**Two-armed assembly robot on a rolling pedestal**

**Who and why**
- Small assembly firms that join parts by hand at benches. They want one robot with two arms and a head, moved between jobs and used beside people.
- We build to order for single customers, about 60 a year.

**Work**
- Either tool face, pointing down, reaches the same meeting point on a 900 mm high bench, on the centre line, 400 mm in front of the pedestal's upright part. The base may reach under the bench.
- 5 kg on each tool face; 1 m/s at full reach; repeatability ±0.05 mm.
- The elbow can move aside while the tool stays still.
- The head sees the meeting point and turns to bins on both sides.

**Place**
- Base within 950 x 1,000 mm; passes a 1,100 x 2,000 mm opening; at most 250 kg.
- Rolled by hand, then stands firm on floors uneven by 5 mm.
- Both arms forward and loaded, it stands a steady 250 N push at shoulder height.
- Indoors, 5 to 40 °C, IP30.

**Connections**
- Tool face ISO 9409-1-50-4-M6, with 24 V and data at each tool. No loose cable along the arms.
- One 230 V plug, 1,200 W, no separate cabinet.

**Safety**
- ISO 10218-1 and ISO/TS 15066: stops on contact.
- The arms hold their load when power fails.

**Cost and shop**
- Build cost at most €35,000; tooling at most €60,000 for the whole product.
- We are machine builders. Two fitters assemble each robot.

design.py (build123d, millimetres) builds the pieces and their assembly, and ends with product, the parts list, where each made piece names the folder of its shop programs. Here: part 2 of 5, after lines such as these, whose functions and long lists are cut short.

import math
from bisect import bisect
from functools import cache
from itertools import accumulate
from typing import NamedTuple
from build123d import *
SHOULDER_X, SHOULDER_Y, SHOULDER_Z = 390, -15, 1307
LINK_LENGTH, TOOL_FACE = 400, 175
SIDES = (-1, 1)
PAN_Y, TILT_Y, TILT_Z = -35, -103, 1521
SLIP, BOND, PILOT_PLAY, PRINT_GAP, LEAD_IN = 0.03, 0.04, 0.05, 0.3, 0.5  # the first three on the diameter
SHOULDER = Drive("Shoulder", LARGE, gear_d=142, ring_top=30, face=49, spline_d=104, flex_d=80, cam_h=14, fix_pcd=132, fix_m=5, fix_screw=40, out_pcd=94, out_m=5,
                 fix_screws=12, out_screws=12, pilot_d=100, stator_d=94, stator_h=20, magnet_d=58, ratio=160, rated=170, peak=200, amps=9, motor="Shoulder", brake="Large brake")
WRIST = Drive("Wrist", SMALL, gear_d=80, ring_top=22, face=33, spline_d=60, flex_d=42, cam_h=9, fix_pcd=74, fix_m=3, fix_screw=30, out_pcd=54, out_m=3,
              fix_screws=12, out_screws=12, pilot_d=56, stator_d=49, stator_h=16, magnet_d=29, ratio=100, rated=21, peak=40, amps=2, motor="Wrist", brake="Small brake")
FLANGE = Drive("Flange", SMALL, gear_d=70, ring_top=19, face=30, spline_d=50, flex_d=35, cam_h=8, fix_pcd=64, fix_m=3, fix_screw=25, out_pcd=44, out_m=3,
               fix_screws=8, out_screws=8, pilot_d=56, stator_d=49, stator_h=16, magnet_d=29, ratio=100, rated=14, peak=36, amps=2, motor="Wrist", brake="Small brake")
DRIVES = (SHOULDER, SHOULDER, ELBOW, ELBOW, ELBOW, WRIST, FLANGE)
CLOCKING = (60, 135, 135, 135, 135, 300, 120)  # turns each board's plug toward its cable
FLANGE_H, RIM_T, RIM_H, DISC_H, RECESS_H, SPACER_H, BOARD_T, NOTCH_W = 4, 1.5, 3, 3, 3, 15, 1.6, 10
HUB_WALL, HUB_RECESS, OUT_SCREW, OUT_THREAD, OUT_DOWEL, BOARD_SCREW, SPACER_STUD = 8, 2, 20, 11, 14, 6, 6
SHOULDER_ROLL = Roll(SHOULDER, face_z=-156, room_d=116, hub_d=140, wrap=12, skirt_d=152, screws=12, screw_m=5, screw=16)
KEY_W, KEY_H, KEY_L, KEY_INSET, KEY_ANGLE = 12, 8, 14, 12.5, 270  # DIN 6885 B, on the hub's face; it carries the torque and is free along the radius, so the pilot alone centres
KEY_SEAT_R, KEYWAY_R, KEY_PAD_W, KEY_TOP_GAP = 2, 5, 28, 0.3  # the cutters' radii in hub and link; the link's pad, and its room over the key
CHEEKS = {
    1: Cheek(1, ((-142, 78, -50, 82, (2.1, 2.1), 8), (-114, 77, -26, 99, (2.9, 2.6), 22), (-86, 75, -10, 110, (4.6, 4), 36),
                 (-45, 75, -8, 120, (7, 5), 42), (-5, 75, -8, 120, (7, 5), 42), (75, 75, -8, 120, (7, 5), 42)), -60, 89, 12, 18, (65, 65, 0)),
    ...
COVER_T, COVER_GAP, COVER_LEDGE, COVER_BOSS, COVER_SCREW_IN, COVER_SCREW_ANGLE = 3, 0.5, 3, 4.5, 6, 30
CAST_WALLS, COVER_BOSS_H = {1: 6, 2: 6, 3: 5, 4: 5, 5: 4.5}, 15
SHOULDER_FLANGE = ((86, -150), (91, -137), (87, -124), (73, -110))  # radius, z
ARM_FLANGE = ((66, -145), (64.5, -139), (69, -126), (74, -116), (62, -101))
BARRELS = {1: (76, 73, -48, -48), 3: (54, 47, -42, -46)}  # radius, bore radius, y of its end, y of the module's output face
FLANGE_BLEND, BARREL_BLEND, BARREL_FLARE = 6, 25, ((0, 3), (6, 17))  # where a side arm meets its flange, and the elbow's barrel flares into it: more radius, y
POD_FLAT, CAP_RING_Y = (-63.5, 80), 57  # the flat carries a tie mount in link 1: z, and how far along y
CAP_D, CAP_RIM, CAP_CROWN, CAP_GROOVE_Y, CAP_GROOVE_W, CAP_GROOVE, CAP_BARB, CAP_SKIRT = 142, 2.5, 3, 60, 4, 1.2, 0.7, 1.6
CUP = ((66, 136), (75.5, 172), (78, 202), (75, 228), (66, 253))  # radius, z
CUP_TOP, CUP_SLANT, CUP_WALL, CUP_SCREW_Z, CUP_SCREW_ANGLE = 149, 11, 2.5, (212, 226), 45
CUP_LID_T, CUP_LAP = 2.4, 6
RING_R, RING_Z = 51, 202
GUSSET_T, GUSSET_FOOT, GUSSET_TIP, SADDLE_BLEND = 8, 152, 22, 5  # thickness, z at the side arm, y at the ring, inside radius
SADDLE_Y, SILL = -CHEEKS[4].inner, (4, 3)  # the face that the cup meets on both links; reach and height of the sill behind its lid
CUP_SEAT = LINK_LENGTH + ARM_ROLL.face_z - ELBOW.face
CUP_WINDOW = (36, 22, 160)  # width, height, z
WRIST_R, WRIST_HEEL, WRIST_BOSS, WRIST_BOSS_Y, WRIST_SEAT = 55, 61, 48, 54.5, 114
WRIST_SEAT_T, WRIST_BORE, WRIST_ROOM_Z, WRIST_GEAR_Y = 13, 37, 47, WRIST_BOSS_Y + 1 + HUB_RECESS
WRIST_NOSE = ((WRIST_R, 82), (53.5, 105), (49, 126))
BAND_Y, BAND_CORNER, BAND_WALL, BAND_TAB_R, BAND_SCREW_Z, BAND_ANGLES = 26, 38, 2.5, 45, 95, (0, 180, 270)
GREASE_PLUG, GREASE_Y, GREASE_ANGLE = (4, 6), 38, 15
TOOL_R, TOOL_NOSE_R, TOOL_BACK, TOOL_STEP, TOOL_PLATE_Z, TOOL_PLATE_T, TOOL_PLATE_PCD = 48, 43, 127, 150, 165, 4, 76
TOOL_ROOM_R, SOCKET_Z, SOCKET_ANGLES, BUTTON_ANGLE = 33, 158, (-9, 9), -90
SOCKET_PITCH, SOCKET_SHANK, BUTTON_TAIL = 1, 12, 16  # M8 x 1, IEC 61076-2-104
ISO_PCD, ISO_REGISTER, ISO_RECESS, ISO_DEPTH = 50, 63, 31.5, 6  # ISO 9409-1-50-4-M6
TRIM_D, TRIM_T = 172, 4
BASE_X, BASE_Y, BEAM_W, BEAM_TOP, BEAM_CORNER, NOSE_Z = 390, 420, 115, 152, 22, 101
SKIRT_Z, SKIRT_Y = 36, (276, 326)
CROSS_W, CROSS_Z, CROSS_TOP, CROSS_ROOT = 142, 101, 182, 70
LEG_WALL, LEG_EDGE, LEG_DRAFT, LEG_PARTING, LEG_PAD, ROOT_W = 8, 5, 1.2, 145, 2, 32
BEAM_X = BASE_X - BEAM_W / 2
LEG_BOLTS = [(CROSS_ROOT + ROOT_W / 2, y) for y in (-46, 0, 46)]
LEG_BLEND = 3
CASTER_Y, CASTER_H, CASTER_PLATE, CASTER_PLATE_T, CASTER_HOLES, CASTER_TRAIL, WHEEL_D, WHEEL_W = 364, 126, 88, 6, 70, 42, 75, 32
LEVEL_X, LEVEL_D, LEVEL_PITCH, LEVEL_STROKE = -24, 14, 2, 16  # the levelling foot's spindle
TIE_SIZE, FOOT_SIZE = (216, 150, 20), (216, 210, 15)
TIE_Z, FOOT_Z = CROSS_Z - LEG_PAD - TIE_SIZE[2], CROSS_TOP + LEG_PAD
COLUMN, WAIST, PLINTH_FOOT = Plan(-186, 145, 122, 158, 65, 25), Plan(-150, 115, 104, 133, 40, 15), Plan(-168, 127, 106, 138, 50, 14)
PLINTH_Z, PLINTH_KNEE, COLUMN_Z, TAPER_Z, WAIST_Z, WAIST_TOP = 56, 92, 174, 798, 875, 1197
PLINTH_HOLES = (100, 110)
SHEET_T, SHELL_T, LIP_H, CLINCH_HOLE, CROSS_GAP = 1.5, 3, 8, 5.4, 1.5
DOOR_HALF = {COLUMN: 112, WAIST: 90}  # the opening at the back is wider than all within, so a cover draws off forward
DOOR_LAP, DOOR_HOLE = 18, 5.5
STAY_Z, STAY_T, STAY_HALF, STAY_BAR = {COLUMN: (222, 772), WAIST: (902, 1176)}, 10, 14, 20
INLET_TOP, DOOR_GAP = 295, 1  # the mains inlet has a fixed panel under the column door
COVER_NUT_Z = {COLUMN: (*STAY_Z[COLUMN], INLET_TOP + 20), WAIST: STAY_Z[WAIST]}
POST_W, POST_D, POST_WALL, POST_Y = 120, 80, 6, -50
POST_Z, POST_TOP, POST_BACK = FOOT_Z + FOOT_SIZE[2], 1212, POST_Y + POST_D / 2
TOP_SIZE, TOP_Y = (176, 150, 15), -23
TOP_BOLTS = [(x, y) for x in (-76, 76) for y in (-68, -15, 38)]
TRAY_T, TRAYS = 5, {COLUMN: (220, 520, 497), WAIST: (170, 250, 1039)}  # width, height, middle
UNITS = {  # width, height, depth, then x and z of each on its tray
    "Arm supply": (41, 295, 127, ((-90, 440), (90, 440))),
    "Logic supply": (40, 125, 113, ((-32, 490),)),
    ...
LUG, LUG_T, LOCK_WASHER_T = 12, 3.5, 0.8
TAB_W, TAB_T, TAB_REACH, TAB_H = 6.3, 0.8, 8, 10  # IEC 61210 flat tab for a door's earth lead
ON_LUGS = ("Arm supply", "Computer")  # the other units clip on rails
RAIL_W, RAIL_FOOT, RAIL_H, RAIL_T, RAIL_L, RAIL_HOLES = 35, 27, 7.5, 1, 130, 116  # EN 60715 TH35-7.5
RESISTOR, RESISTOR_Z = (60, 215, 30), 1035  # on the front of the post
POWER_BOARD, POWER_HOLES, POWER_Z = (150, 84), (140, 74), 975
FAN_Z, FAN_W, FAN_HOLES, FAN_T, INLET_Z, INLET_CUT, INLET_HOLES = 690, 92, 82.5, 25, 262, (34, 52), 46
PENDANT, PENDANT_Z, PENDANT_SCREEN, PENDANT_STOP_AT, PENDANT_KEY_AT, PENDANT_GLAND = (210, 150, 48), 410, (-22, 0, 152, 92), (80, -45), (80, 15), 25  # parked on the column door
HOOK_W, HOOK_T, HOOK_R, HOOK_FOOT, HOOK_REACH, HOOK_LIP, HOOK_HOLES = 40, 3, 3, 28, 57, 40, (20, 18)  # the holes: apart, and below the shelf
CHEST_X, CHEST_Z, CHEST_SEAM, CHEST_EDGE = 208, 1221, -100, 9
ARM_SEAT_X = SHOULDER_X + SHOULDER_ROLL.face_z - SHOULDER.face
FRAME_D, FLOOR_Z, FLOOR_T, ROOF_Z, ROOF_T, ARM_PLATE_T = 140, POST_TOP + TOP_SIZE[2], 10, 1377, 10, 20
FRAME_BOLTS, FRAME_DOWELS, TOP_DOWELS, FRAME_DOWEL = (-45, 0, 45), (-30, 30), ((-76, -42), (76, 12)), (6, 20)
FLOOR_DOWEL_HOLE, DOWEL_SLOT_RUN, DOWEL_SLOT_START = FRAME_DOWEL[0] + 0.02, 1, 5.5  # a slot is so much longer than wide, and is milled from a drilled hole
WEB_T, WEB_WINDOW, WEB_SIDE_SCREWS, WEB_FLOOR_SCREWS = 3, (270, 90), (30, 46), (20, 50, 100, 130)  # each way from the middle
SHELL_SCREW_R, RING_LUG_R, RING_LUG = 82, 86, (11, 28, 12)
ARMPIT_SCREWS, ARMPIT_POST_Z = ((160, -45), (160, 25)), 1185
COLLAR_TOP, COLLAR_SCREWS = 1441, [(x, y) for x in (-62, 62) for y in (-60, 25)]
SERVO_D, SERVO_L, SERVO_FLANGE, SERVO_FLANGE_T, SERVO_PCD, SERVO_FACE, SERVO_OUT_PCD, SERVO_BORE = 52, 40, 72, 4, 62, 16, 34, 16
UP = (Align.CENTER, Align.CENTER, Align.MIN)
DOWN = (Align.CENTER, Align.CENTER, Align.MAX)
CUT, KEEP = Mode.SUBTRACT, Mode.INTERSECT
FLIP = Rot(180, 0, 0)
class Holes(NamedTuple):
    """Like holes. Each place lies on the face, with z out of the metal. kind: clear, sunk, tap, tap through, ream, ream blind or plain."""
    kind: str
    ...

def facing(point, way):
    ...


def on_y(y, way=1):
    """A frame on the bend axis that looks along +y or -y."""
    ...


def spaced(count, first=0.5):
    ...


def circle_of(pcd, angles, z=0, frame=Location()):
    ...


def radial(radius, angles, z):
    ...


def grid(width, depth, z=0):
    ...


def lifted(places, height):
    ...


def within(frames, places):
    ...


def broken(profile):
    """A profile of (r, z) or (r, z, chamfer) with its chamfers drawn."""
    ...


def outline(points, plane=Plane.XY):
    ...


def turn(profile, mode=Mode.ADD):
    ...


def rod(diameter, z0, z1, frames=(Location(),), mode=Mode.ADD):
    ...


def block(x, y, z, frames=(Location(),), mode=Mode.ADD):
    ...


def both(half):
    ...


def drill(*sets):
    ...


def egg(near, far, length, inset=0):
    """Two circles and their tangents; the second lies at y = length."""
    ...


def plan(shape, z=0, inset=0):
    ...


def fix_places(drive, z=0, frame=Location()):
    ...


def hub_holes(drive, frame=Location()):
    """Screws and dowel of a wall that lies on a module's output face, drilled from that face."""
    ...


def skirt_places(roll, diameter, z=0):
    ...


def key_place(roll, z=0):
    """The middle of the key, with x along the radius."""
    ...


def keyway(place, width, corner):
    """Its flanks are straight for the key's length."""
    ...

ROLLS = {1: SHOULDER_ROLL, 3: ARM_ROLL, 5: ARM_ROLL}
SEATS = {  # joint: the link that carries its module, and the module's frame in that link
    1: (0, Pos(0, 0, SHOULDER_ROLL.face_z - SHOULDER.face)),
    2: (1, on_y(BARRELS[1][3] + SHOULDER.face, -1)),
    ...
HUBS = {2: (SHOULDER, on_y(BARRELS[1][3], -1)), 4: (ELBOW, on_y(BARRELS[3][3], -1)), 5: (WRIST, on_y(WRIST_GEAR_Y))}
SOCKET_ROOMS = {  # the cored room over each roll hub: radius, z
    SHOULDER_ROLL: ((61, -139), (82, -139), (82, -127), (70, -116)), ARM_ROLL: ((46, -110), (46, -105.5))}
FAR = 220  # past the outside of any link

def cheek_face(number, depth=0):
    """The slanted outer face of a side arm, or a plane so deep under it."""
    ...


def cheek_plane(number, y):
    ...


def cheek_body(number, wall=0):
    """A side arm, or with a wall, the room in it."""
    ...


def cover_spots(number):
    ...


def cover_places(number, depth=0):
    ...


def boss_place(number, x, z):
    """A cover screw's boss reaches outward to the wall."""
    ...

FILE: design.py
def cheek_room(number):
    """The opening of a side arm and the recess of its cover."""
    cheek = CHEEKS[number]
    with BuildPart() as part:
        if number == 1:
            extrude(cheek_plane(1, cheek.floor) * egg(*cheek.egg), FAR - cheek.floor)
            block(both(20), (0, POD_FLAT[1]), (-FAR, POD_FLAT[0]), mode=CUT)
        else:
            extrude(cheek_plane(number, 0) * egg(*cheek.egg), FAR)
            split(bisect_by=cheek_face(number, COVER_T), keep=Keep.TOP)
            opening = egg(*cheek.egg, COVER_LEDGE)
            with BuildSketch(cheek_plane(number, cheek.floor)):
                add(opening)
                with Locations(*[boss_place(number, *spot) for spot in cover_spots(number)]):
                    SlotOverall(4 * COVER_BOSS, 2 * COVER_BOSS, mode=CUT)
            extrude(amount=FAR - cheek.floor)
    return part.part


def run_out(number, wall=0):
    """The side arm runs out into the cup."""
    end = CHEEKS[number].rows[-1][0] + 1
    turn([(CUP[2][0] - 1 - wall, end), (130, end), (130, 100), (125 - wall, 100)], CUT)


def link_key(number, lift=0):
    return key_place(ROLLS[number], ROLLS[number].face_z + lift)


@cache
def link_core(number):
    """The hollow of a link. It leaves the seats, the key's pad, the ring for the shoulder cap and the bosses of the cover's screws standing."""
    cheek = CHEEKS[number]
    with BuildPart() as part:
        add(cheek_body(number, CAST_WALLS[number]))
        if number == 1:
            rod(2 * BARRELS[1][0] + 4, -FAR, cheek.floor, [on_y(0)], CUT)
            rod(2 * cheek.egg[0] + 11, CAP_RING_Y, FAR, [on_y(0)], CUT)
        else:
            for (x, z), place in zip(cover_spots(number), cover_places(number, COVER_BOSS_H)):
                with BuildSketch(cheek_plane(number, abs(place.position.Y))):
                    with Locations(boss_place(number, x, z) * Pos(3 * COVER_BOSS, 0)):
                        SlotOverall(10 * COVER_BOSS, 2 * COVER_BOSS)
                extrude(amount=FAR, mode=CUT)
        if number in ROLLS:
            room = SOCKET_ROOMS[ROLLS[number]]
            rod(ROLLS[number].hub_d + 10, -FAR, room[0][1], mode=CUT)
            with BuildSketch(Plane.XZ) as sketch:
                Polygon((0, -FAR), (room[0][0], -FAR), *room[room[0][0] == room[1][0]:], (0, room[-1][1]), align=None)
                fillet([v for v in sketch.vertices() if v.X > room[0][0] or v.X and v.Y == room[-1][1]], 3)
            revolve(axis=Axis.Z)
            block((-KEY_L / 2, KEY_INSET), both(KEY_PAD_W / 2), (-HUB_WALL, room[1][1] - ROLLS[number].face_z - HUB_WALL), [link_key(number)], CUT)
        else:
            run_out(number, CAST_WALLS[number])
            with BuildSketch(cheek_plane(number, -SADDLE_Y - 4)):
                with Locations((0, CUP_WINDOW[2])):
                    RectangleRounded(*CUP_WINDOW[:2], 8)
            extrude(amount=cheek.inner + SADDLE_Y + 20)
        add(cheek_room(number))
        if number in (4, 5):
            rod(HUBS[number][0].spline_d + 6, 0, HUB_WALL, [HUBS[number][1]], CUT)
        if number == 5:
            rod(16, -5, 0, [TIE_MOUNTS[5]], CUT)
    return part.part


def swept(points, straight=()):
    """The half section of a round body whose outline runs smoothly through the points, then straight on."""
    last = (straight or points)[-1]
    with BuildSketch(Plane.XZ) as sketch:
        with BuildLine():
            Spline(*points)
            Polyline(points[-1], *straight, (0, last[1]), (0, points[0][1]), points[0])
        make_face()
    return Rot(0, 0, -60) * sketch.sketch


CUP_LID = Pos(0, 0, CUP_TOP) * Rot(CUP_SLANT, 0, 0)


def lid_z(y, depth=0):
    """The outer face of the cup's lid at y, or a plane so deep behind it."""
    return CUP_TOP + y * math.tan(math.radians(CUP_SLANT)) + depth / math.cos(math.radians(CUP_SLANT))


SILL_Z = lid_z(SADDLE_Y + SILL[0], CUP_LID_T + PRINT_GAP)


@cache
def saddle_room(number):
    """The room between the gussets, for the rear of the drive. It is open toward +y."""
    with BuildPart() as part:
        block(both(RING_R - GUSSET_T), (-CHEEKS[number].inner, FAR), (SILL_Z + SILL[1], RING_Z))
        fillet([e for e in part.edges() if e.center().Y < FAR - 1 and e.center().Z > GUSSET_FOOT], SADDLE_BLEND)
    return part.part


def saddle(number):
    """The seat ring of a roll joint, on a shelf as wide as the side arm and two gussets that continue the arm's side walls. Its foot closes the cup."""
    back, top, lip = -CHEEKS[number].floor - 2, CHEEKS[number].rows[-1][0], SADDLE_Y + SILL[0]
    with BuildPart() as part:
        with BuildSketch(Plane.YZ) as side:
            Polygon((back, lid_z(back)), (SADDLE_Y, lid_z(SADDLE_Y)), (SADDLE_Y, lid_z(SADDLE_Y, CUP_LID_T + PRINT_GAP)), (lip, SILL_Z), (lip, GUSSET_FOOT),
                    (GUSSET_TIP, RING_Z), (FAR, RING_Z), (FAR, top), (back, top), align=None)
            fillet(side.vertices().filter_by_position(Axis.Y, GUSSET_FOOT - 0.1, GUSSET_FOOT + 0.1), SADDLE_BLEND)
        extrude(amount=FAR, both=True)
        with BuildSketch(Plane.XY.offset(top)):
            with Locations((0, -RING_R)):
                SlotCenterToCenter(2 * RING_R, 2 * RING_R, rotation=90)
        extrude(amount=-top, mode=KEEP)
        add(saddle_room(number), mode=CUT)
        rod(2 * RING_R, top, CUP_SEAT)
    return part.part


def barrel_section(number):
    radius, _, end, _ = BARRELS[number]
    rim = [(radius, end, 0.8), (radius, 4), (radius - 5, 24)] if number == 1 else [(radius, end), *((radius + r, y) for r, y in BARREL_FLARE), (radius, 24)]
    with BuildSketch(Plane.XZ) as sketch:
        Polygon(*broken([(0, end), *rim, (0, 24)]), align=None)
        if number > 1:
            fillet(sketch.vertices().sort_by_distance(rim[1])[0], BARREL_BLEND)
    return sketch.sketch


@cache
def link_skin(number):
    with BuildPart() as part:
        add(cheek_body(number))
        if number in ROLLS:
            roll = ROLLS[number]
            revolve(swept(SHOULDER_FLANGE) if number == 1 else swept(ARM_FLANGE[:-1], ARM_FLANGE[-1:]), Axis.Z)
            if number > 1:
                fillet(part.edges(Select.NEW), FLANGE_BLEND)
            rod(roll.skirt_d, roll.face_z - roll.wrap, roll.face_z + HUB_WALL)
        else:
            run_out(number)
            add(saddle(number))
        if number in BARRELS:
            revolve(on_y(0) * Rot(0, 0, 90) * barrel_section(number), Axis.Y)
        if number == 5:
            rod(WRIST.gear_d + 8, WRIST_GEAR_Y - HUB_RECESS, 66, [on_y(0)])
        elif number in HUBS:
            rod(HUBS[number][0].spline_d + 8, -HUB_RECESS, HUB_WALL + 4, [HUBS[number][1]])
    return part.part


def seat_holes(joint):
    drive = DRIVES[joint - 1]
    return Holes("tap", drive.fix_m, drive.fix_screw - drive.ring_top + 1.5, fix_places(drive, 0, SEATS[joint][1] * Rot(0, 0, CLOCKING[joint - 1])))


def link_holes(number):
    """The holes that are drilled in a jig."""
    holes = []
    if number in ROLLS:
        roll = ROLLS[number]
        holes.append(Holes("sunk", roll.screw_m, 6.5, skirt_places(roll, roll.skirt_d, roll.face_z)))
    if number == 6:
        holes += [Holes("sunk", 3, 11, band_places()), Holes("tap through", GREASE_PLUG[0], 7, grease_places())]
    elif number > 1:
        holes.append(Holes("tap", 3, 6.5, cover_places(number, COVER_T)))
    return holes


@cache
def bore_shape(diameter, depth):
    with BuildPart() as part:
        turn([(0, 0), (diameter / 2 + LEAD_IN, 0), (diameter / 2, -LEAD_IN), (diameter / 2, -depth), (0, -depth)])
    return part.part


def bore(diameter, depth, frame):
    """A machined seat with its lead-in."""
    add(frame * bore_shape(diameter, depth), mode=CUT)


def socket_mouth(number):
    return Pos(0, 0, ROLLS[number].face_z - ROLLS[number].wrap) * FLIP


def make_link(number):
    """Links 1 to 5: a hollow side arm between a roll joint and a bend joint."""
    with BuildPart() as part:
        add(link_skin(number))
        add(link_core(number), mode=CUT)
        if number in ROLLS:
            bore(ROLLS[number].hub_d, ROLLS[number].wrap + HUB_WALL, socket_mouth(number))
            keyway(link_key(number, KEY_TOP_GAP), KEY_W + SLIP, KEYWAY_R)
        if number in BARRELS:
            rod(2 * BARRELS[number][1], 0, FAR, [SEATS[number + 1][1]], CUT)
        if number < 5:
            bore(DRIVES[number].pilot_d, CUP_SEAT - RING_Z, SEATS[number + 1][1])
            drill(seat_holes(number + 1))
        if number in HUBS:
            drive, frame = HUBS[number]
            bore(drive.spline_d, HUB_RECESS, frame * Pos(0, 0, -HUB_RECESS) * FLIP)
            rod(drive.core.tube_d + 12, 0, 20, [frame], CUT)
            drill(*hub_holes(drive, frame))
        drill(*link_holes(number))
    return part.part


def side_cover_holes(number):
    return [Holes("clear" if number == 2 else "sunk", 3, COVER_T, within([cheek_face(number, COVER_T).location.inverse()], cover_places(number)))]


def make_side_cover(number):
    with BuildPart() as part:
        extrude(egg(*CHEEKS[number].egg, COVER_GAP), COVER_T)
        drill(*side_cover_holes(number))
    return part.part


def make_link_1():
    with BuildPart() as part:
        add(make_link(1))
        rod(2 * (CHEEKS[1].egg[0] + CAP_GROOVE), CAP_GROOVE_Y, CAP_GROOVE_Y + CAP_GROOVE_W, [on_y(0)], CUT)  # takes the cap's barbs
    return part.part


def make_shoulder_cap():
    """A domed lid on a thin skirt, whose four barbs snap into a groove of link 1. Their backs are ramps, so it can be prised off."""
    outside, catch = CHEEKS[1].egg[0] - 0.2, CAP_GROOVE_Y + CAP_GROOVE_W - 0.1
    barb, inside, edge = outside + 0.2 + CAP_BARB, outside - CAP_SKIRT, catch - 4.5
    with BuildPart() as skirt:
        turn([(inside, edge), (outside - 0.6, edge), (barb, catch - CAP_BARB - 0.6), (barb, catch - CAP_BARB), (outside - 0.3, catch + 0.5), (inside, catch + 0.5)])
        block(both(70), both(7), (0, 130), [Rot(0, 0, 45), Rot(0, 0, -45)], KEEP)
        turn([(inside, edge), (outside - 0.6, edge), (outside, edge + 2), (outside, 120), (inside, 120)])
    with BuildPart() as dome:
        with BuildSketch(Plane.XZ):
            with BuildLine():
                TangentArc((0, CAP_RIM + CAP_CROWN), (CAP_D / 2 - 1.5, CAP_RIM), tangent=(1, 0))
                Polyline((CAP_D / 2 - 1.5, CAP_RIM), (CAP_D / 2, 1), (CAP_D / 2, 0), (outside - 6, 0), (20, CAP_CROWN - 0.3), (0, CAP_CROWN - 0.3), (0, CAP_RIM + CAP_CROWN))
            make_face()
        revolve(axis=Axis.Z)
        for depth, height in ((4, 1.2), (1.6, CAP_RIM + 1)):  # a notch for the blade
            block(both(4), (-CAP_D, depth - CAP_D / 2), (0, height), mode=CUT)
    with BuildPart() as part:
        add(on_y(0) * skirt.part)
        block(both(24), (0, POD_FLAT[1] + 6), (-70, 0), mode=CUT)  # clears the cable and its tie
        split(bisect_by=cheek_face(1, -1), keep=Keep.BOTTOM)
        add(cheek_face(1).location * dome.part)
    return part.part


def make_trim_ring():
    with BuildPart() as part:
        rod(TRIM_D, 0, TRIM_T)
        rod(SHOULDER_ROLL.skirt_d + 1, 0, TRIM_T, mode=CUT)
    return part.part


@cache
def cup_body(wall=0):
    with BuildPart() as part:
        revolve(swept([(r - wall, z) for r, z in CUP], [(CUP[-1][0] - wall, CUP[-1][1] + 1)] if wall else ()), Axis.Z)
        split(bisect_by=Plane(Pos(0, 0, wall) * CUP_LID), keep=Keep.TOP)
    return part.part


def cup_places(side, radius=RING_R):
    return radial(radius, [90 * side + way * CUP_SCREW_ANGLE for way in SIDES], CUP_SCREW_Z[side < 0])


def cup_ring_holes():
    return Holes("tap", 3, 6, cup_places(1) + cup_places(-1))


def make_cup_link(number):
    """Links 2 and 4, whose ring also carries the two halves of the cup."""
    with BuildPart() as part:
        add(make_link(number))
        drill(cup_ring_holes())
    return part.part


def make_cup_half(side):
    """Half of the cover round a roll joint. The back half straddles the side arm; the front half carries the lid."""
    (end, half), lid = CHEEKS[2].rows[-1][:2], CUP_TOP + CUP_WALL + 0.5
    with BuildPart() as edges:  # blunts the edges beside the side arm
        block(both(half + 2.4), (-100, -30), (100, end + 0.6))
        extrude(split(cup_body(0.9), Plane.YZ.offset(half + 0.6), mode=Mode.PRIVATE).faces().sort_by(Axis.X)[0], 120, both=True, mode=CUT)
    with BuildPart() as room:
        add(cup_body(CUP_WALL))
        rod(11, 0, 35, cup_places(side), CUT)
    with BuildPart() as part:
        add(cup_body())
        add(room.part, mode=CUT)
        split(bisect_by=Plane(on_y(0.1 * side, side)), keep=Keep.TOP)
        if side < 0:
            block(both(half + 0.6), (-100, 0.6 - CHEEKS[4].inner), (100, end + 0.6), mode=CUT)
            block(both(half + 0.6), (-100, 0), (100, lid + 0.2), mode=CUT)
            add(edges.part, mode=CUT)
        else:
            block(both(half + 0.2), (-2, CUP_LAP + 0.2), (CUP_LID_T / 2, 2 * CUP_LID_T), [CUP_LID], CUT)
        rod(6.5, 3, 35, cup_places(side), CUT)
        drill(Holes("clear", 3, 3, lifted(cup_places(side), 3)))
    return part.part


def make_cup_lid():
    """Closes the cup up to the side arm; half-lapped and bonded to the front half."""
    half = CHEEKS[2].rows[-1][1]
    with BuildPart() as part:
        block(both(half + 0.4), (0.6 - CHEEKS[4].inner, 0), (0, CUP_LID_T), [CUP_LID])
        add(cup_body(), mode=KEEP)
        block(both(half), (0, CUP_LAP), (CUP_LID_T / 2, CUP_LID_T), [CUP_LID])
    return part.part


# ---------------------------------------------------------------- wrist and tool flange
@cache
def wrist_body(wall=0):
    """A cylinder whose heel is rounded about the bend axis."""
    with BuildPart() as part:
        rod(2 * (WRIST_HEEL - wall), -70, 70, [on_y(0)])
        block(both(70), both(70), (0, 130))
        rod(2 * (WRIST_R - wall), -70, WRIST_NOSE[0][1] + wall, [Rot(0, 0, 90)], KEEP)
    return part.part


@cache
def band_zone(gap=0):
    """What the wrist band takes of the wrist."""
    with BuildPart() as part:
        block(both(80), (-80, BAND_Y - gap), (-80, WRIST_NOSE[0][1] - gap))
        fillet(part.edges().filter_by(Axis.X).sort_by(Axis((0, 0, 0), (0, 1, 1)))[-1], BAND_CORNER - gap)
    return part.part


def band_places(radius=WRIST_R - 0.9):
    return radial(radius, BAND_ANGLES, BAND_SCREW_Z)


def grease_places(sunk=0):
    """Two plugged holes in the wrist's boss lead to the outer ring of the reducer's bearing."""
    return within([on_y(GREASE_Y)], radial(WRIST_BOSS - sunk, (-GREASE_ANGLE, 180 + GREASE_ANGLE), 0))


@cache
def wrist_skin():
    with BuildPart() as part:
        rod(2 * WRIST_R, 0, WRIST_NOSE[0][1], [Rot(0, 0, -60)])
        revolve(swept(WRIST_NOSE), Axis.Z)
        with BuildSketch(Plane(on_y(BAND_Y - 4))):
            Circle(WRIST_BOSS + 3)
        with BuildSketch(Plane(on_y(WRIST_BOSS_Y))):
            Circle(WRIST_BOSS - 3)
        loft()
        split(bisect_by=Plane(on_y(WRIST_BOSS_Y)), keep=Keep.BOTTOM)
        add(band_zone(), mode=CUT)
        rod(WRIST.gear_d + 8, -WRIST_SEAT_T, 8, [SEATS[6][1]])
    return part.part


def wrist_room(y, z0, z1):
    """The room round the last drive, as far as y."""
    with BuildPart() as part:
        rod(2 * BAND_TAB_R, z0, z1)
        split(bisect_by=Plane(on_y(y)), keep=Keep.BOTTOM)
    return part.part


WRIST_RING_Y = WRIST_GEAR_Y - WRIST.face - WRIST_SEAT_T


def make_link_6():
    with BuildPart() as part:
        add(wrist_skin())
        rod(2 * BAND_TAB_R, WRIST_ROOM_Z, WRIST_SEAT - WRIST_BORE, mode=CUT)
        add(wrist_room(WRIST_RING_Y - 0.5, WRIST_ROOM_Z, WRIST_SEAT - WRIST_SEAT_T), mode=CUT)
        for joint, depth in ((6, WRIST_SEAT_T), (7, WRIST_BORE)):
            rod(DRIVES[joint - 1].gear_d + 4, 0, 50, [SEATS[joint][1]], CUT)
            bore(DRIVES[joint - 1].pilot_d, depth + 1, SEATS[joint][1])
            drill(seat_holes(joint))
        drill(*link_holes(6))
    return part.part


def make_wrist_band():
    """The blue cover over both wrist drives; three tongues reach under the nose of link 6."""
    front = WRIST_NOSE[0][1]
    tongues = circle_of(2 * BAND_TAB_R, BAND_ANGLES)
    with BuildPart() as room:
        add(wrist_body(BAND_WALL))
        block(both(70), (BAND_Y - PRINT_GAP - BAND_WALL, 70), (-70, -WRIST.gear_d / 2 - 6), mode=CUT)
    with BuildPart() as part:
        add(wrist_body())
        add(room.part, mode=CUT)
        block((-6.5, WRIST_R - BAND_TAB_R - 1), both(5), (front - 12, front), tongues)
        add(band_zone(PRINT_GAP), mode=KEEP)
        block((-6.5, -0.4), both(5), (front - 12, BAND_SCREW_Z + 4.5), tongues)
        drill(Holes("plain", 4, 7, band_places(BAND_TAB_R - 0.4)))
    return part.part


TOOL_GEAR = Pos(0, 0, WRIST_SEAT + FLANGE.face)


def tool_body_profile():
    face, room = WRIST_SEAT + FLANGE.face, FLANGE.gear_d / 2 + 6
    return [(room, TOOL_BACK, LEAD_IN), (TOOL_R, TOOL_BACK, 1), (TOOL_R, TOOL_STEP - 3), (TOOL_NOSE_R, TOOL_STEP + 2), (TOOL_NOSE_R, TOOL_PLATE_Z, 0.3),
            (TOOL_ROOM_R, TOOL_PLATE_Z, LEAD_IN), (TOOL_ROOM_R, face + HUB_WALL), (12, face + HUB_WALL, 1.5), (12, face), (FLANGE.spline_d / 2, face),
            (FLANGE.spline_d / 2, face - HUB_RECESS, LEAD_IN), (room, face - HUB_RECESS)]


def plate_places(z):
    return circle_of(TOOL_PLATE_PCD, spaced(8), z)


def tool_body_holes():
    return [*hub_holes(FLANGE, TOOL_GEAR), Holes("tap", 3, 7, plate_places(TOOL_PLATE_Z)),
            Holes("tap through", 8, 11, radial(TOOL_NOSE_R, (*SOCKET_ANGLES, BUTTON_ANGLE), SOCKET_Z), SOCKET_PITCH)]


def make_tool_body():
    with BuildPart() as part:
        turn(tool_body_profile())
        drill(*tool_body_holes())
    return part.part


def tool_plate_profile():
    rim, pilot = TOOL_PLATE_Z + TOOL_PLATE_T, TOOL_ROOM_R - SLIP / 2
    return [(0, TOOL_PLATE_Z - 1.5), (pilot, TOOL_PLATE_Z - 1.5, LEAD_IN), (pilot, TOOL_PLATE_Z), (TOOL_NOSE_R, TOOL_PLATE_Z, 0.3), (TOOL_NOSE_R, rim, 0.8),
            (ISO_REGISTER / 2 - 0.01, rim), (ISO_REGISTER / 2 - 0.01, TOOL_FACE, LEAD_IN), (ISO_RECESS / 2, TOOL_FACE, LEAD_IN),
            (ISO_RECESS / 2, TOOL_FACE - ISO_DEPTH), (0, TOOL_FACE - ISO_DEPTH)]


def tool_plate_holes():
    depth = TOOL_FACE - TOOL_PLATE_Z + 1.5
    return [Holes("sunk", 3, TOOL_PLATE_T, plate_places(TOOL_PLATE_Z + TOOL_PLATE_T)),
            Holes("tap through", 6, depth, circle_of(ISO_PCD, spaced(4), TOOL_FACE)), Holes("ream", 6, depth, circle_of(ISO_PCD, [0], TOOL_FACE))]


def make_tool_plate():
    """Tool face to ISO 9409-1-50-4-M6."""
    with BuildPart() as part:
        turn(tool_plate_profile())
        drill(*tool_plate_holes())
    return part.part


def make_tool_socket():
    """M8 panel socket."""
    with BuildPart() as part:
        turn([(0, -SOCKET_SHANK), (4, -SOCKET_SHANK, 0.5), (4, 0), (5.5, 0), (5.5, 3), (5, 3), (5, 14, 0.5), (3.5, 14), (3.5, 8), (0, 8)])
    return part.part


def make_teach_button():
    with BuildPart() as part:
        turn([(0, -BUTTON_TAIL), (3, -BUTTON_TAIL), (3, -SOCKET_SHANK), (4, -SOCKET_SHANK, 0.5), (4, 0), (5.5, 0), (5.5, 1.5, 0.5), (3.5, 1.5), (3.5, 2.5, 0.5), (0, 2.5)])
    return part.part


# ================================================================ base
def drafted(sketch, top, bottom, way=1):
    """A shape that narrows both ways from the leg's parting; with way = -1 it widens downward, as a hollow does."""
    with BuildPart() as part:
        extrude(Pos(0, 0, LEG_PARTING) * sketch, top - LEG_PARTING, taper=LEG_DRAFT)
        fillet(part.faces().sort_by(Axis.Z)[-1].edges(), LEG_EDGE)
        extrude(Plane((0, 0, LEG_PARTING), x_dir=(1, 0, 0), z_dir=(0, 0, -1)) * sketch, LEG_PARTING - bottom, taper=way * LEG_DRAFT)
    return part.part

def patch(x0, x1, half, radius):
    with BuildSketch() as sketch:
        with Locations(((x0 + x1) / 2, 0)):
            RectangleRounded(x1 - x0, 2 * half, radius)
    return sketch.sketch


def hollow(x0, x1, y0, y1, ceiling, radius):
    """A drafted pocket that is open below."""
    with BuildPart() as part:
        extrude(Plane((0, (y0 + y1) / 2, ceiling), x_dir=(1, 0, 0), z_dir=(0, 0, -1)) * patch(x0, x1, abs(y1 - y0) / 2, radius), ceiling - SKIRT_Z + 2, taper=-LEG_DRAFT)
        fillet(part.faces().sort_by(Axis.Z)[-1].edges(), LEG_BLEND)
    return part.part


def cross_hollows(top=CROSS_TOP):
    """The beam's inner wall runs on through the cross member as a rib."""
    with BuildPart() as part:
        for span in ((CROSS_ROOT + ROOT_W, BASE_X - BEAM_W - 3), (BASE_X - BEAM_W + 2 * LEG_WALL, BASE_X - 2 * LEG_WALL)):
            add(hollow(*span, *both(CROSS_W / 2 - LEG_WALL - 1), CROSS_TOP - LEG_WALL - 1, 10))
        block((0, BASE_X), both(CROSS_W), (CROSS_Z - 1, top), mode=KEEP)
    return part.part


@cache
def leg_casting(stock=0, hollow_top=CROSS_TOP):
    """A side beam and half the cross member, open below; stock stands on the root's two pads."""
    inner, outer = BASE_X - BEAM_W + LEG_WALL + 3, BASE_X - LEG_WALL - 3
    cross, pad = CROSS_W / 2 - LEG_WALL - 1, CASTER_Y - CASTER_PLATE / 2 - 6
    with BuildPart() as part:
        add(drafted(patch(BASE_X - BEAM_W, BASE_X, BASE_Y, BEAM_CORNER), BEAM_TOP, SKIRT_Z))
        for way in SIDES:
            step = outline([(way * (SKIRT_Y[0] - 1), SKIRT_Z - 1), (way * 440, SKIRT_Z - 1), (way * 440, NOSE_Z), (way * SKIRT_Y[1], NOSE_Z)], Plane.YZ)
            extrude(step, 400, both=True, mode=CUT)
        add(drafted(patch(CROSS_ROOT, BASE_X - 1, CROSS_W / 2, 9), CROSS_TOP, CROSS_Z))
        fillet([e for e in part.edges(Select.NEW).filter_by(Axis.X) if abs(e.center().Z - BEAM_TOP) < 0.1], LEG_BLEND)  # runs on down the beam's side
        add(hollow(inner, outer, -BASE_Y + LEG_WALL, BASE_Y - LEG_WALL, CASTER_H - LEG_PAD, 14), mode=CUT)
        for way in SIDES:
            add(hollow(inner + 4, outer - 4, way * (cross + LEG_WALL + 2), way * pad, BEAM_TOP - LEG_WALL - 1, 10), mode=CUT)
        add(cross_hollows(hollow_top), mode=CUT)
        for z, way in ((CROSS_TOP - 2, 1), (CROSS_Z + 2, -1)):
            extrude(Plane((0, 0, z), x_dir=(1, 0, 0), z_dir=(0, 0, way)) * patch(CROSS_ROOT + 4, CROSS_ROOT + ROOT_W - 4, cross, 5), 2 + LEG_PAD + stock, taper=3)
            fillet(part.edges(Select.NEW), LEG_BLEND / 2)
    return part.part


def caster_holes(z=CASTER_H):
    return within([Pos(BEAM_X, way * CASTER_Y, z) * FLIP for way in SIDES], grid(CASTER_HOLES, CASTER_HOLES))


def leg_holes():
    return [Holes("tap", 8, 14, caster_holes()), Holes("clear", 12, FOOT_Z - CROSS_Z + LEG_PAD, [Pos(x, y, FOOT_Z) for x, y in LEG_BOLTS])]


def make_leg():
    with BuildPart() as part:
        add(leg_casting())
        with BuildSketch(Plane.XY.offset(CASTER_H)):
            with Locations(*[(BEAM_X, way * CASTER_Y) for way in SIDES]):
                RectangleRounded(CASTER_PLATE + 2, CASTER_PLATE + 2, 10)
        extrude(amount=-12, mode=CUT)
        drill(*leg_holes())
    return part.part


def make_caster_plate():
    with BuildPart() as part:
        with BuildSketch(Plane.XY.offset(CASTER_H)):
            RectangleRounded(CASTER_PLATE, CASTER_PLATE, 11)
        extrude(amount=-CASTER_PLATE_T)
        turn([(0, 92), (14, 92), (14, 96), (8, 96), (8, 104), (38, 104), (38, CASTER_H - 1), (0, CASTER_H - 1)])
        drill(Holes("clear", 8, CASTER_PLATE_T, grid(CASTER_HOLES, CASTER_HOLES, CASTER_H)))
    return part.part


LEVEL_AXIS = Pos(LEVEL_X, 0)


def make_caster_body():
    """The swivelling horn, with the window of the levelling wheel behind and the fork in front."""
    axle = (CASTER_TRAIL, WHEEL_D / 2)
    with BuildPart() as part:
        turn([(0, 12), (42, 12, 2), (42, 90, 4), (36, 90), (36, 103.9), (8.1, 103.9), (8.1, 96.1), (15, 96.1), (15, 91), (0, 91)])
        rod(66, 12, 48, [LEVEL_AXIS])
        with BuildSketch(Plane.XZ):
            Polygon((0, 12), (axle[0] + 4, axle[1] - 21.5), (axle[0] + 18, axle[1] + 12.5), (28, 82), (0, 82), align=None)
            with Locations(axle):
                Circle(22)
        extrude(amount=WHEEL_W / 2 + 9, both=True)
        rod(WHEEL_D + 6, *both(WHEEL_W / 2 + 0.3), [Pos(axle[0], 0, axle[1]) * on_y(0)], CUT)
        block((-70, -4), both(60), (48, 84), mode=CUT)
        rod(LEVEL_D, 12, 48, [LEVEL_AXIS], CUT)
        rod(12, *both(WHEEL_W / 2 + 1), [Pos(axle[0], 0, axle[1]) * on_y(0)])
        rod(18, 0, 2, [Pos(axle[0], 0, axle[1]) * on_y(way * (WHEEL_W / 2 + 9), way) for way in SIDES])
    return part.part


def make_caster_wheel():
    with BuildPart() as part:
        turn([(6.05, -WHEEL_W / 2), (WHEEL_D / 2, -WHEEL_W / 2), (WHEEL_D / 2, WHEEL_W / 2), (6.05, WHEEL_W / 2)])
        fillet(part.edges().filter_by(GeomType.CIRCLE).sort_by(SortBy.RADIUS)[-2:], 4)
    return part.part


def make_caster_pad():
    with BuildPart() as part:
        rod(54, 7, 12, [LEVEL_AXIS])
    return part.part


def make_caster_knob():
    with BuildPart() as part:
        rod(LEVEL_D, 12, 82, [LEVEL_AXIS])
        rod(38, 48 + LEVEL_STROKE, 79, [LEVEL_AXIS])
        rod(9, 48, 79, circle_of(41, spaced(8), 0, LEVEL_AXIS), CUT)
    return part.part


# ================================================================ frame
def slab(size, radius=10, y=0):
    with BuildSketch() as sketch:
        with Locations((0, y)):
            RectangleRounded(*size[:2], radius)
    extrude(sketch.sketch, size[2])


def leg_bolt_places(z):
    return [Pos(side * x, y, z) for side in SIDES for x, y in LEG_BOLTS]


def tie_holes():
    return [Holes("tap through", 12, TIE_SIZE[2], leg_bolt_places(TIE_SIZE[2])), Holes("tap", 4, 10, within([FLIP], grid(*PLINTH_HOLES)))]


def make_tie_plate():
    with BuildPart() as part:
        slab(TIE_SIZE)
        drill(*tie_holes())
    return part.part


def foot_holes():
    return [Holes("clear", 12, FOOT_SIZE[2], leg_bolt_places(FOOT_SIZE[2]))]


def make_foot_plate():
    with BuildPart() as part:
        slab(FOOT_SIZE, y=-22)
        rod(30, 0, FOOT_SIZE[2], [Pos(0, POST_Y)], CUT)
        drill(*foot_holes())
    return part.part


def tray_places(shape, y=POST_BACK):
    _, height, middle = TRAYS[shape]
    return [Pos(side * 40, 0, middle + way * (height / 2 - 8)) * on_y(y) for side in SIDES for way in SIDES]


RESISTOR_PLACE = Pos(0, 0, RESISTOR_Z) * on_y(POST_Y - POST_D / 2, -1)


def lug_places(height, z=0):
    return [Pos(0, way * (height + LUG) / 2, z) for way in SIDES]


def post_holes():
    return [Holes("tap through", 5, POST_WALL, tray_places(COLUMN) + tray_places(WAIST)),
            Holes("tap through", 4, POST_WALL, within([RESISTOR_PLACE], lug_places(RESISTOR[1])))]


def make_post():
    with BuildPart() as part:
        with BuildSketch(Plane((0, POST_Y, POST_Z))):
            RectangleRounded(POST_W, POST_D, 2 * POST_WALL)
            RectangleRounded(POST_W - 2 * POST_WALL, POST_D - 2 * POST_WALL, POST_WALL, mode=CUT)
        extrude(amount=POST_TOP - POST_Z)
        drill(*post_holes())
    return part.part


CABLE_SLOT = (0, 14, 70, 28)  # x, y, length, width
LINER_INSET = 1.55


def cable_slot(depth, inset=0, mode=CUT):
    with BuildSketch() as sketch:
        with Locations(CABLE_SLOT[:2]):
            SlotOverall(*(size - 2 * inset for size in CABLE_SLOT[2:]))
    extrude(sketch.sketch, depth, mode=mode)


def make_slot_liner():
    """Keeps the cables off the cut edges of the top plate and the chest floor."""
    with BuildPart() as part:
        cable_slot(TOP_SIZE[2] + FLOOR_T, 0.05, Mode.ADD)
        cable_slot(TOP_SIZE[2] + FLOOR_T, LINER_INSET)
    return part.part


def top_holes():
    return [Holes("tap through", 8, TOP_SIZE[2], [Pos(x, y, TOP_SIZE[2]) for x, y in TOP_BOLTS]),
            Holes("ream", FRAME_DOWEL[0] - 0.02, TOP_SIZE[2], [Pos(x, y, TOP_SIZE[2]) for x, y in TOP_DOWELS])]


def make_top_plate():
    with BuildPart() as part:
        slab(TOP_SIZE, y=TOP_Y)
        cable_slot(TOP_SIZE[2])
        drill(*top_holes())
    return part.part


def door_places(shape, beyond=(-LUG, DOOR_LAP / 2)):
    """On the outer face of door and panel: their screws into the stays, then those into the cover."""
    return [Pos(side * (DOOR_HALF[shape] + x), 0, z) * on_y(shape.back + SHEET_T) for x in beyond for z in (COVER_NUT_Z if x > 0 else STAY_Z)[shape] for side in SIDES]


def clinch_places(shape):
    return within(door_places(shape, [DOOR_LAP / 2]), [FLIP * Pos(0, 0, 2 * SHEET_T)])


def stay_holes(shape):
    return [Holes("tap", 4, 8, [Pos(side * (DOOR_HALF[shape] - LUG), 0, STAY_T / 2) * on_y(shape.back) for side in SIDES])]


def make_stay(shape):
    """A T that reaches from the post to a door."""
    back, half = shape.back, DOOR_HALF[shape] - 2
    side = [(STAY_HALF, POST_BACK), (STAY_HALF, back - STAY_BAR), (half, back - STAY_BAR), (half, back)]
    with BuildPart() as part:
        with BuildSketch() as sketch:
            Polygon(*side, *[(-x, y) for x, y in side[::-1]], align=None)
            fillet(sketch.vertices().filter_by_position(Axis.Y, 0, back), 4)
        extrude(amount=STAY_T)
        drill(*stay_holes(shape))
    return part.part


def frame_places(z, row=FRAME_BOLTS):
    return [Pos(side * (ARM_SEAT_X - ARM_PLATE_T / 2), SHOULDER_Y + y, z) for side in SIDES for y in row]


def armpit_places(z):
    return [Pos(side * x, y, z) * FLIP for side in SIDES for x, y in ARMPIT_SCREWS]


DOWEL_PAIRS = [[Pos(x, y, FLOOR_T) for x, y in TOP_DOWELS], *zip(*(frame_places(FLOOR_T, [y]) for y in FRAME_DOWELS))]


def dowel_slots():
    """Of each pair of frame dowels the first stands in a round hole, and the second in a slot along the line between them."""
    return [Plane(second.position, x_dir=second.position - first.position, z_dir=(0, 0, 1)).location for first, second in DOWEL_PAIRS]


def floor_holes():
    edges = [Pos(side * x, SHOULDER_Y, FLOOR_T / 2) * on_y(way * FRAME_D / 2, way) for way in SIDES for side in SIDES for x in WEB_FLOOR_SCREWS]
    return [Holes("clear", 8, FLOOR_T, [Pos(x, y, FLOOR_T) for x, y in TOP_BOLTS]), Holes("sunk", 6, FLOOR_T, within(frame_places(0), [FLIP])),
            Holes("tap", 5, 8.5, edges), Holes("tap through", 4, FLOOR_T, armpit_places(0)),
            Holes("ream", FLOOR_DOWEL_HOLE, FLOOR_T, [first for first, _ in DOWEL_PAIRS]), Holes("plain", DOWEL_SLOT_START, FLOOR_T, dowel_slots())]


def make_chest_floor():
    with BuildPart() as part:
        slab((2 * ARM_SEAT_X - 1, FRAME_D, FLOOR_T), 5, SHOULDER_Y)
        cable_slot(FLOOR_T)
        drill(*floor_holes())
        with BuildSketch(*dowel_slots()):
            SlotCenterToCenter(DOWEL_SLOT_RUN, FLOOR_DOWEL_HOLE)
        extrude(amount=-FLOOR_T, mode=CUT)
    return part.part


def servo_places(z=0, frame=Location()):
    return circle_of(SERVO_PCD, spaced(4), z, frame)


def horn_places(z=0, frame=Location()):
    return circle_of(SERVO_OUT_PCD, spaced(4, 0), SERVO_FACE + z, frame)


def roof_holes():
    return [Holes("clear", 6, ROOF_T, frame_places(ROOF_T)),
            Holes("tap through", 3, ROOF_T, servo_places(ROOF_T, Pos(0, PAN_Y))), Holes("tap through", 4, ROOF_T, [Pos(x, y, ROOF_T) for x, y in COLLAR_SCREWS])]


def make_chest_roof():
    with BuildPart() as part:
        slab((2 * ARM_SEAT_X - 1, FRAME_D, ROOF_T), 5, SHOULDER_Y)
        rod(SERVO_D + 1, 0, ROOF_T, [Pos(0, PAN_Y)], CUT)
        drill(*roof_holes())
    return part.part


ARM_PLATE_H = ROOF_Z - FLOOR_Z - FLOOR_T


def arm_plate_holes():
    """Both edges have dowel holes, so that one plate serves either side."""
    edges = lambda row: [facing((way * ARM_PLATE_H / 2, y, -ARM_PLATE_T / 2), (way, 0, 0)) for way in SIDES for y in row]
    return [Holes("tap", 6, 13, edges(FRAME_BOLTS)), Holes("ream blind", FRAME_DOWEL[0] - 0.02, FRAME_DOWEL[1] - FLOOR_T, edges(FRAME_DOWELS)),
            Holes("tap", 5, 8.5, [Pos(side * x, 0, -ARM_PLATE_T / 2) * on_y(way * FRAME_D / 2, way) for way in SIDES for side in SIDES for x in WEB_SIDE_SCREWS])]


def arm_seat_holes():
    return [seat_holes(1)._replace(places=fix_places(SHOULDER, 0, Rot(0, 0, CLOCKING[0]))), Holes("tap", 4, 10.5, circle_of(2 * SHELL_SCREW_R, SHELL_ANGLES))]


def make_arm_plate():
    """The seat of a first joint's module."""
    with BuildPart() as part:
        Box(ARM_PLATE_H, FRAME_D, ARM_PLATE_T, align=DOWN)
        bore(SHOULDER.pilot_d, ARM_PLATE_T, Location())
        drill(*arm_seat_holes(), *arm_plate_holes())
    return part.part


WEB_PLACES = [Pos(0, SHOULDER_Y, SHOULDER_Z) * half_turn * on_y(FRAME_D / 2) for half_turn in (Rot(0, 0, 180), Location())]


def web_screw_places():
    spots = [(ARM_SEAT_X - ARM_PLATE_T / 2, way * y) for way in SIDES for y in WEB_SIDE_SCREWS] + [(x, (ARM_PLATE_H + FLOOR_T) / 2) for x in WEB_FLOOR_SCREWS]
    return [Pos(side * x, y, WEB_T) for side in SIDES for x, y in spots]


def make_chest_web():
    """Closes the chest frame into a box. A hand reaches the first joints' boards through its window."""
    with BuildPart() as part:
        with BuildSketch():
            RectangleRounded(2 * ARM_SEAT_X - 1, ARM_PLATE_H + FLOOR_T + ROOF_T, 8)
            RectangleRounded(*WEB_WINDOW, 15, mode=CUT)
        extrude(amount=WEB_T)
        drill(Holes("clear", 5, WEB_T, web_screw_places()))
    return part.part


# ================================================================ electrics
TRAY_FACE = POST_BACK + TRAY_T
POWER_PLACE = Pos(0, 0, POWER_Z) * on_y(TRAY_FACE) * Rot(0, 0, 180)
EARTH_PLACES = [Pos(x, 0, z) * on_y(TRAY_FACE) for x, z in ((66, 252), (56, 410), (-48, 605), (95, 742), (72, 922), (70, 1154), (-70, 1154))]
ON_RAILS = [name for name in UNITS if name not in ON_LUGS]
RAIL_Z = sorted({z for name in ON_RAILS for _, z in UNITS[name][3]})
RAIL_PLACES = [Pos(0, 0, z) * on_y(TRAY_FACE) for z in RAIL_Z]


def unit_places(name):
    return [Pos(x, 0, z) * on_y(TRAY_FACE) for x, z in UNITS[name][3]]


def unit_screw_places(z=0):
    return [p for name in ON_LUGS for p in within(unit_places(name), lug_places(UNITS[name][1], z))]


def rail_holes(z=RAIL_T):
    return circle_of(RAIL_HOLES, (0, 180), z)


def tray_holes(shape):
    _, height, middle = TRAYS[shape]
    lugs = unit_screw_places() + within(RAIL_PLACES, rail_holes(0)) + EARTH_PLACES
    holes = [Holes("tap through", 4, TRAY_T, [p for p in lugs if abs(p.position.Z - middle) < height / 2])]
    return holes + [Holes("tap through", 3, TRAY_T, within([POWER_PLACE], grid(*POWER_HOLES)))] * (shape == WAIST)


def make_tray(shape):
    width, height, middle = TRAYS[shape]
    with BuildPart() as part:
        with BuildSketch(Plane(Pos(0, 0, middle) * on_y(POST_BACK))):
            RectangleRounded(width, height, 6)
        extrude(amount=TRAY_T)
        drill(Holes("clear", 5, TRAY_T, tray_places(shape, TRAY_FACE)), *tray_holes(shape))
    return part.part


def make_rail():
    with BuildPart() as part:
        block(both(RAIL_L / 2), both(RAIL_W / 2), (RAIL_H - RAIL_T, RAIL_H))
        block(both(RAIL_L / 2), both(RAIL_FOOT / 2), (0, RAIL_H))
        block(both(RAIL_L / 2), both(RAIL_FOOT / 2 - RAIL_T), (RAIL_T, RAIL_H), mode=CUT)
        drill(Holes("clear", 4, RAIL_T, rail_holes()))
    return part.part


def rail_foot(width, height):
    """A recess for the rail between two sprung catches."""
    edge, under = RAIL_W / 2 + 0.1, RAIL_H - RAIL_T - 0.05
    block(both(width), both(height), (0, 2.5), mode=CUT)
    block(both(width), both(edge), (0, RAIL_H), mode=CUT)
    for way in SIDES:
        for y in (edge - 1.4, edge + 1.4):
            block(both(width), (way * y, way * (y + 1.4)), (0, 20), mode=CUT)
        extrude(outline([(way * edge, 3.5), (way * (edge - 0.7), under), (way * edge, under)], Plane.YZ), width / 2, both=True)


def make_unit(width, height, depth, ribs=0, on_rail=False):
    """A cased unit with a rail foot or two fixing lugs, a terminal ledge at each end, and vents or fins."""
    with BuildPart() as part:
        Box(width, height, depth, align=UP)
        fillet(part.edges().filter_by(Axis.Y).group_by(Axis.Z)[-1], 2)
        for way in SIDES:
            block(both(width), (way * (height / 2 - 10), way * height), (0.75 * depth, depth), mode=CUT)
        if ribs:
            block(both(1.5), both(height / 2 - 16), (depth - 3, depth), [Pos((k - (ribs - 1) / 2) * (width - 8) / ribs, 0) for k in range(ribs)], CUT)
        if on_rail:
            rail_foot(width, height)
        else:
            block(both(9), both(height / 2 + LUG), (0, LUG_T))
            drill(Holes("clear", 4, LUG_T, lug_places(height, LUG_T)))
    return part.part


def make_power_board():
    with BuildPart() as part:
        Box(*POWER_BOARD, BOARD_T, align=UP)
        drill(Holes("plain", 3.2, BOARD_T, grid(*POWER_HOLES, BOARD_T)))
    return part.part


def make_fan():
    with BuildPart() as part:
        slab((FAN_W, FAN_W, FAN_T), 5)
        rod(FAN_W - 4, 0, FAN_T, mode=CUT)
        rod(36, 1, FAN_T)
        block((0, FAN_W / 2 - 1.5), both(11), both(0.7), [Rot(0, 0, a) * Pos(0, 0, FAN_T / 2) * Rot(50, 0, 0) for a in spaced(7)])
        drill(Holes("plain", 4, FAN_T, grid(FAN_HOLES, FAN_HOLES, FAN_T)))
    return part.part


def make_inlet():
    """IEC 60320 C20 inlet with its filter, under the rocker of the main switch."""
    socket, rocker = [Pos(0, 11)], [Pos(0, -14)]
    with BuildPart() as part:
        slab((INLET_HOLES + 12, INLET_CUT[1] + 7, 3), 4)
        block(both(INLET_CUT[0] / 2 - 0.4), both(INLET_CUT[1] / 2 - 0.4), (-45, 0))
        block(both(14.5), both(11), (-16, 3), socket, CUT)
        block(both(2.5), both(1), (-16, -2), within(socket, [Pos(-6.5, 4), Pos(6.5, 4), Pos(0, -4)]))
        block(both(12), both(8), (0, 4), within(rocker, [Pos(0, 0, 2) * Rot(0, 8, 0)]))
        drill(Holes("clear", 3, 3, circle_of(INLET_HOLES, (0, 180), 3)))
    return part.part


def make_stop_button():
    """Mushroom stop button for a 22.3 hole."""
    with BuildPart() as part:
        turn([(0, -12), (11, -12, LEAD_IN), (11, 0), (15, 0), (15, 10), (9, 10), (9, 17), (20, 17), (20, 28, 5), (0, 28)])
    return part.part


def make_panel_button():
    """Push button for a 22.3 hole, flush in its collar."""
    with BuildPart() as part:
        turn([(0, -12), (11, -12, LEAD_IN), (11, 0), (14.5, 0), (14.5, 10, 1), (11.5, 10), (11.5, 9), (0, 9)])
    return part.part


def make_safety_socket():
    """M12 panel socket to IEC 61076-2-101, with an M16 x 1.5 neck."""
    with BuildPart() as part:
        turn([(0, -10), (8, -10, LEAD_IN), (8, 0), (10, 0), (10, 4, LEAD_IN), (7.5, 4), (7.5, 13, LEAD_IN), (6, 13), (6, 5), (0, 5)])
    return part.part


def make_safety_plug(length):
    """M12 plug: the pendant's, and the one that closes both stop channels while no guard is plugged in."""
    with BuildPart() as part:
        turn([(0, 5.5), (6, 5.5, LEAD_IN), (6, 13), (7.5, 13), (7.5, 22, LEAD_IN), (6.5, 22), (5.5, length, 1), (0, length)])
    return part.part


def make_stop_contacts():
    """A button's nut, which carries its contact blocks."""
    with BuildPart() as part:
        block(both(15), both(20), (-45, -8))
        rod(30, -8, -SHEET_T)
        rod(22, -14, 0, mode=CUT)
    return part.part


def make_pendant():
    """Touch screen, mode key, and on its side the three-position enabling switch; the cable leaves by a gland on top."""
    (width, height, depth), (*screen, screen_w, screen_h) = PENDANT, PENDANT_SCREEN
    with BuildPart() as part:
        slab(PENDANT)
        fillet(part.edges().group_by(Axis.Z)[-1], 3)
        block(both(screen_w / 2), both(screen_h / 2), (depth - 2, depth), [Pos(*screen)], CUT)
        rod(19, depth, depth + 4, [Pos(*PENDANT_KEY_AT)])
        block((width / 2, width / 2 + 7), both(30), (12, 30))
        rod(15, 0, PENDANT_GLAND, [PENDANT_OUTLET])
    return part.part


def make_pendant_stop():
    with BuildPart() as part:
        turn([(0, 0), (12, 0), (12, 5), (8, 5), (8, 10), (15, 10), (15, 20, 4), (0, 20)])
    return part.part


def hook_holes(z=HOOK_T):
    return [Pos(side * HOOK_HOLES[0] / 2, HOOK_HOLES[1], z) for side in SIDES]


def make_pendant_hook():
    """Foot, shelf and lip of one strip. Two carry the pendant, a third its cable."""
    side = [(HOOK_FOOT, 0), (HOOK_FOOT, HOOK_T), (HOOK_T, HOOK_T), (HOOK_T, HOOK_REACH + HOOK_T), (-HOOK_LIP, HOOK_REACH + HOOK_T), (-HOOK_LIP, HOOK_REACH), (0, HOOK_REACH), (0, 0)]
    with BuildPart() as part:
        with BuildSketch(Plane.YZ) as sketch:
            Polygon(*side, align=None)
            for corners, radius in ((side[2::4], HOOK_R), (side[3::4], HOOK_R + HOOK_T)):
                fillet([sketch.vertices().sort_by_distance(corner)[0] for corner in corners], radius)
        extrude(amount=HOOK_W / 2, both=True)
        fillet(part.edges().filter_by(Axis.Z).group_by(Axis.Y)[0], HOOK_W / 4)
        drill(Holes("clear", 4, HOOK_T, hook_holes()))
    return part.part


def make_earth_tab():
    with BuildPart() as part:
        rod(8, 0, TAB_T)
        block(both(TAB_W / 2), (0, TAB_REACH), (0, TAB_T))
        block(both(TAB_W / 2), both(TAB_T / 2), (0, TAB_H), [Pos(0, TAB_REACH)])
        rod(4.3, 0, TAB_T, mode=CUT)
    return part.part


def make_network_socket():
    """RJ45 feed-through for a 22.3 hole."""
    with BuildPart() as part:
        turn([(0, -26), (11, -26, LEAD_IN), (11, 0), (14.5, 0), (14.5, 6, 1), (0, 6)])
        block(both(5.95), both(4.2), (-9, 6), mode=CUT)
        block(both(3), (0, 6.8), (-9, 6), mode=CUT)
    return part.part


# ================================================================ column covers
NOTCH_HALF, NOTCH_TOP = CROSS_W / 2 + CROSS_GAP, CROSS_TOP + CROSS_GAP


def make_plinth(side):
    """Front (-1) or back half of the plinth. The front has a lip inside the column cover."""
    bosses = [p for p in grid(*PLINTH_HOLES) if p.position.Y * side > 0]
    with BuildPart() as part:
        loft([plan(PLINTH_FOOT, PLINTH_Z), plan(COLUMN, PLINTH_KNEE), plan(COLUMN, COLUMN_Z if side < 0 else NOTCH_TOP - 0.5)], ruled=True)
        if side < 0:
            extrude(plan(COLUMN, COLUMN_Z, SHEET_T + 0.5), LIP_H)
        loft([plan(PLINTH_FOOT, PLINTH_Z + SHELL_T, 2), plan(COLUMN, PLINTH_KNEE, 4), plan(COLUMN, NOTCH_TOP, 4)], ruled=True, mode=CUT)
        block(both(200), both(NOTCH_HALF), (CROSS_Z - CROSS_GAP, NOTCH_TOP), mode=CUT)
        split(bisect_by=Plane(on_y(0.15 * side, side)), keep=Keep.TOP)
        rod(14, PLINTH_Z, TIE_Z, bosses)
        rod(9, PLINTH_Z, TIE_Z - 4, bosses, CUT)
        drill(Holes("clear", 4, 4, lifted(bosses, TIE_Z)))
    return part.part


COVER_SPAN = {COLUMN: (COLUMN_Z, TAPER_Z), WAIST: (WAIST_Z, WAIST_TOP)}
DOOR_SPAN = {COLUMN: (INLET_TOP + DOOR_GAP, TAPER_Z), WAIST: (WAIST_Z, CHEST_Z + 4)}
EARTH_Z = {COLUMN: INLET_Z, WAIST: 1152}
COVER_EARTH = {shape: Pos(side * (DOOR_HALF[shape] + DOOR_LAP / 2), 0, EARTH_Z[shape]) * on_y(shape.back - SHEET_T, -1) for shape, side in ((COLUMN, 1), (WAIST, -1))}


def make_cover(shape):
    """One rolled sheet round the front and sides, open at the back."""
    low, high = COVER_SPAN[shape]
    with BuildPart() as part:
        extrude(plan(shape, low), high - low)
        extrude(plan(shape, low, SHEET_T), high - low, mode=CUT)
        block(both(DOOR_HALF[shape]), (0, 200), (low, high), mode=CUT)
        if shape == COLUMN:
            block(both(200), (-NOTCH_HALF, 200), (low, NOTCH_TOP), mode=CUT)
        drill(Holes("plain", CLINCH_HOLE, SHEET_T, clinch_places(shape)), Holes("clear", 4, SHEET_T, [COVER_EARTH[shape]]))
    return part.part


FAN_PLACE = Pos(0, 0, FAN_Z) * on_y(COLUMN.back, -1)
INLET_PLACE = Pos(0, 0, INLET_Z) * on_y(COLUMN.back + SHEET_T)
DOOR_EARTH = {shape: Pos(x, 0, z) * on_y(shape.back, -1) for shape, x, z in ((COLUMN, 0, 385), (WAIST, 50, EARTH_Z[WAIST]))}
PANEL_EARTH = Pos(50, 0, INLET_Z) * on_y(COLUMN.back, -1)
TAB_PLACES = [place * Pos(0, 0, LOCK_WASHER_T) * Rot(0, 0, 180) for place in DOOR_EARTH.values()]
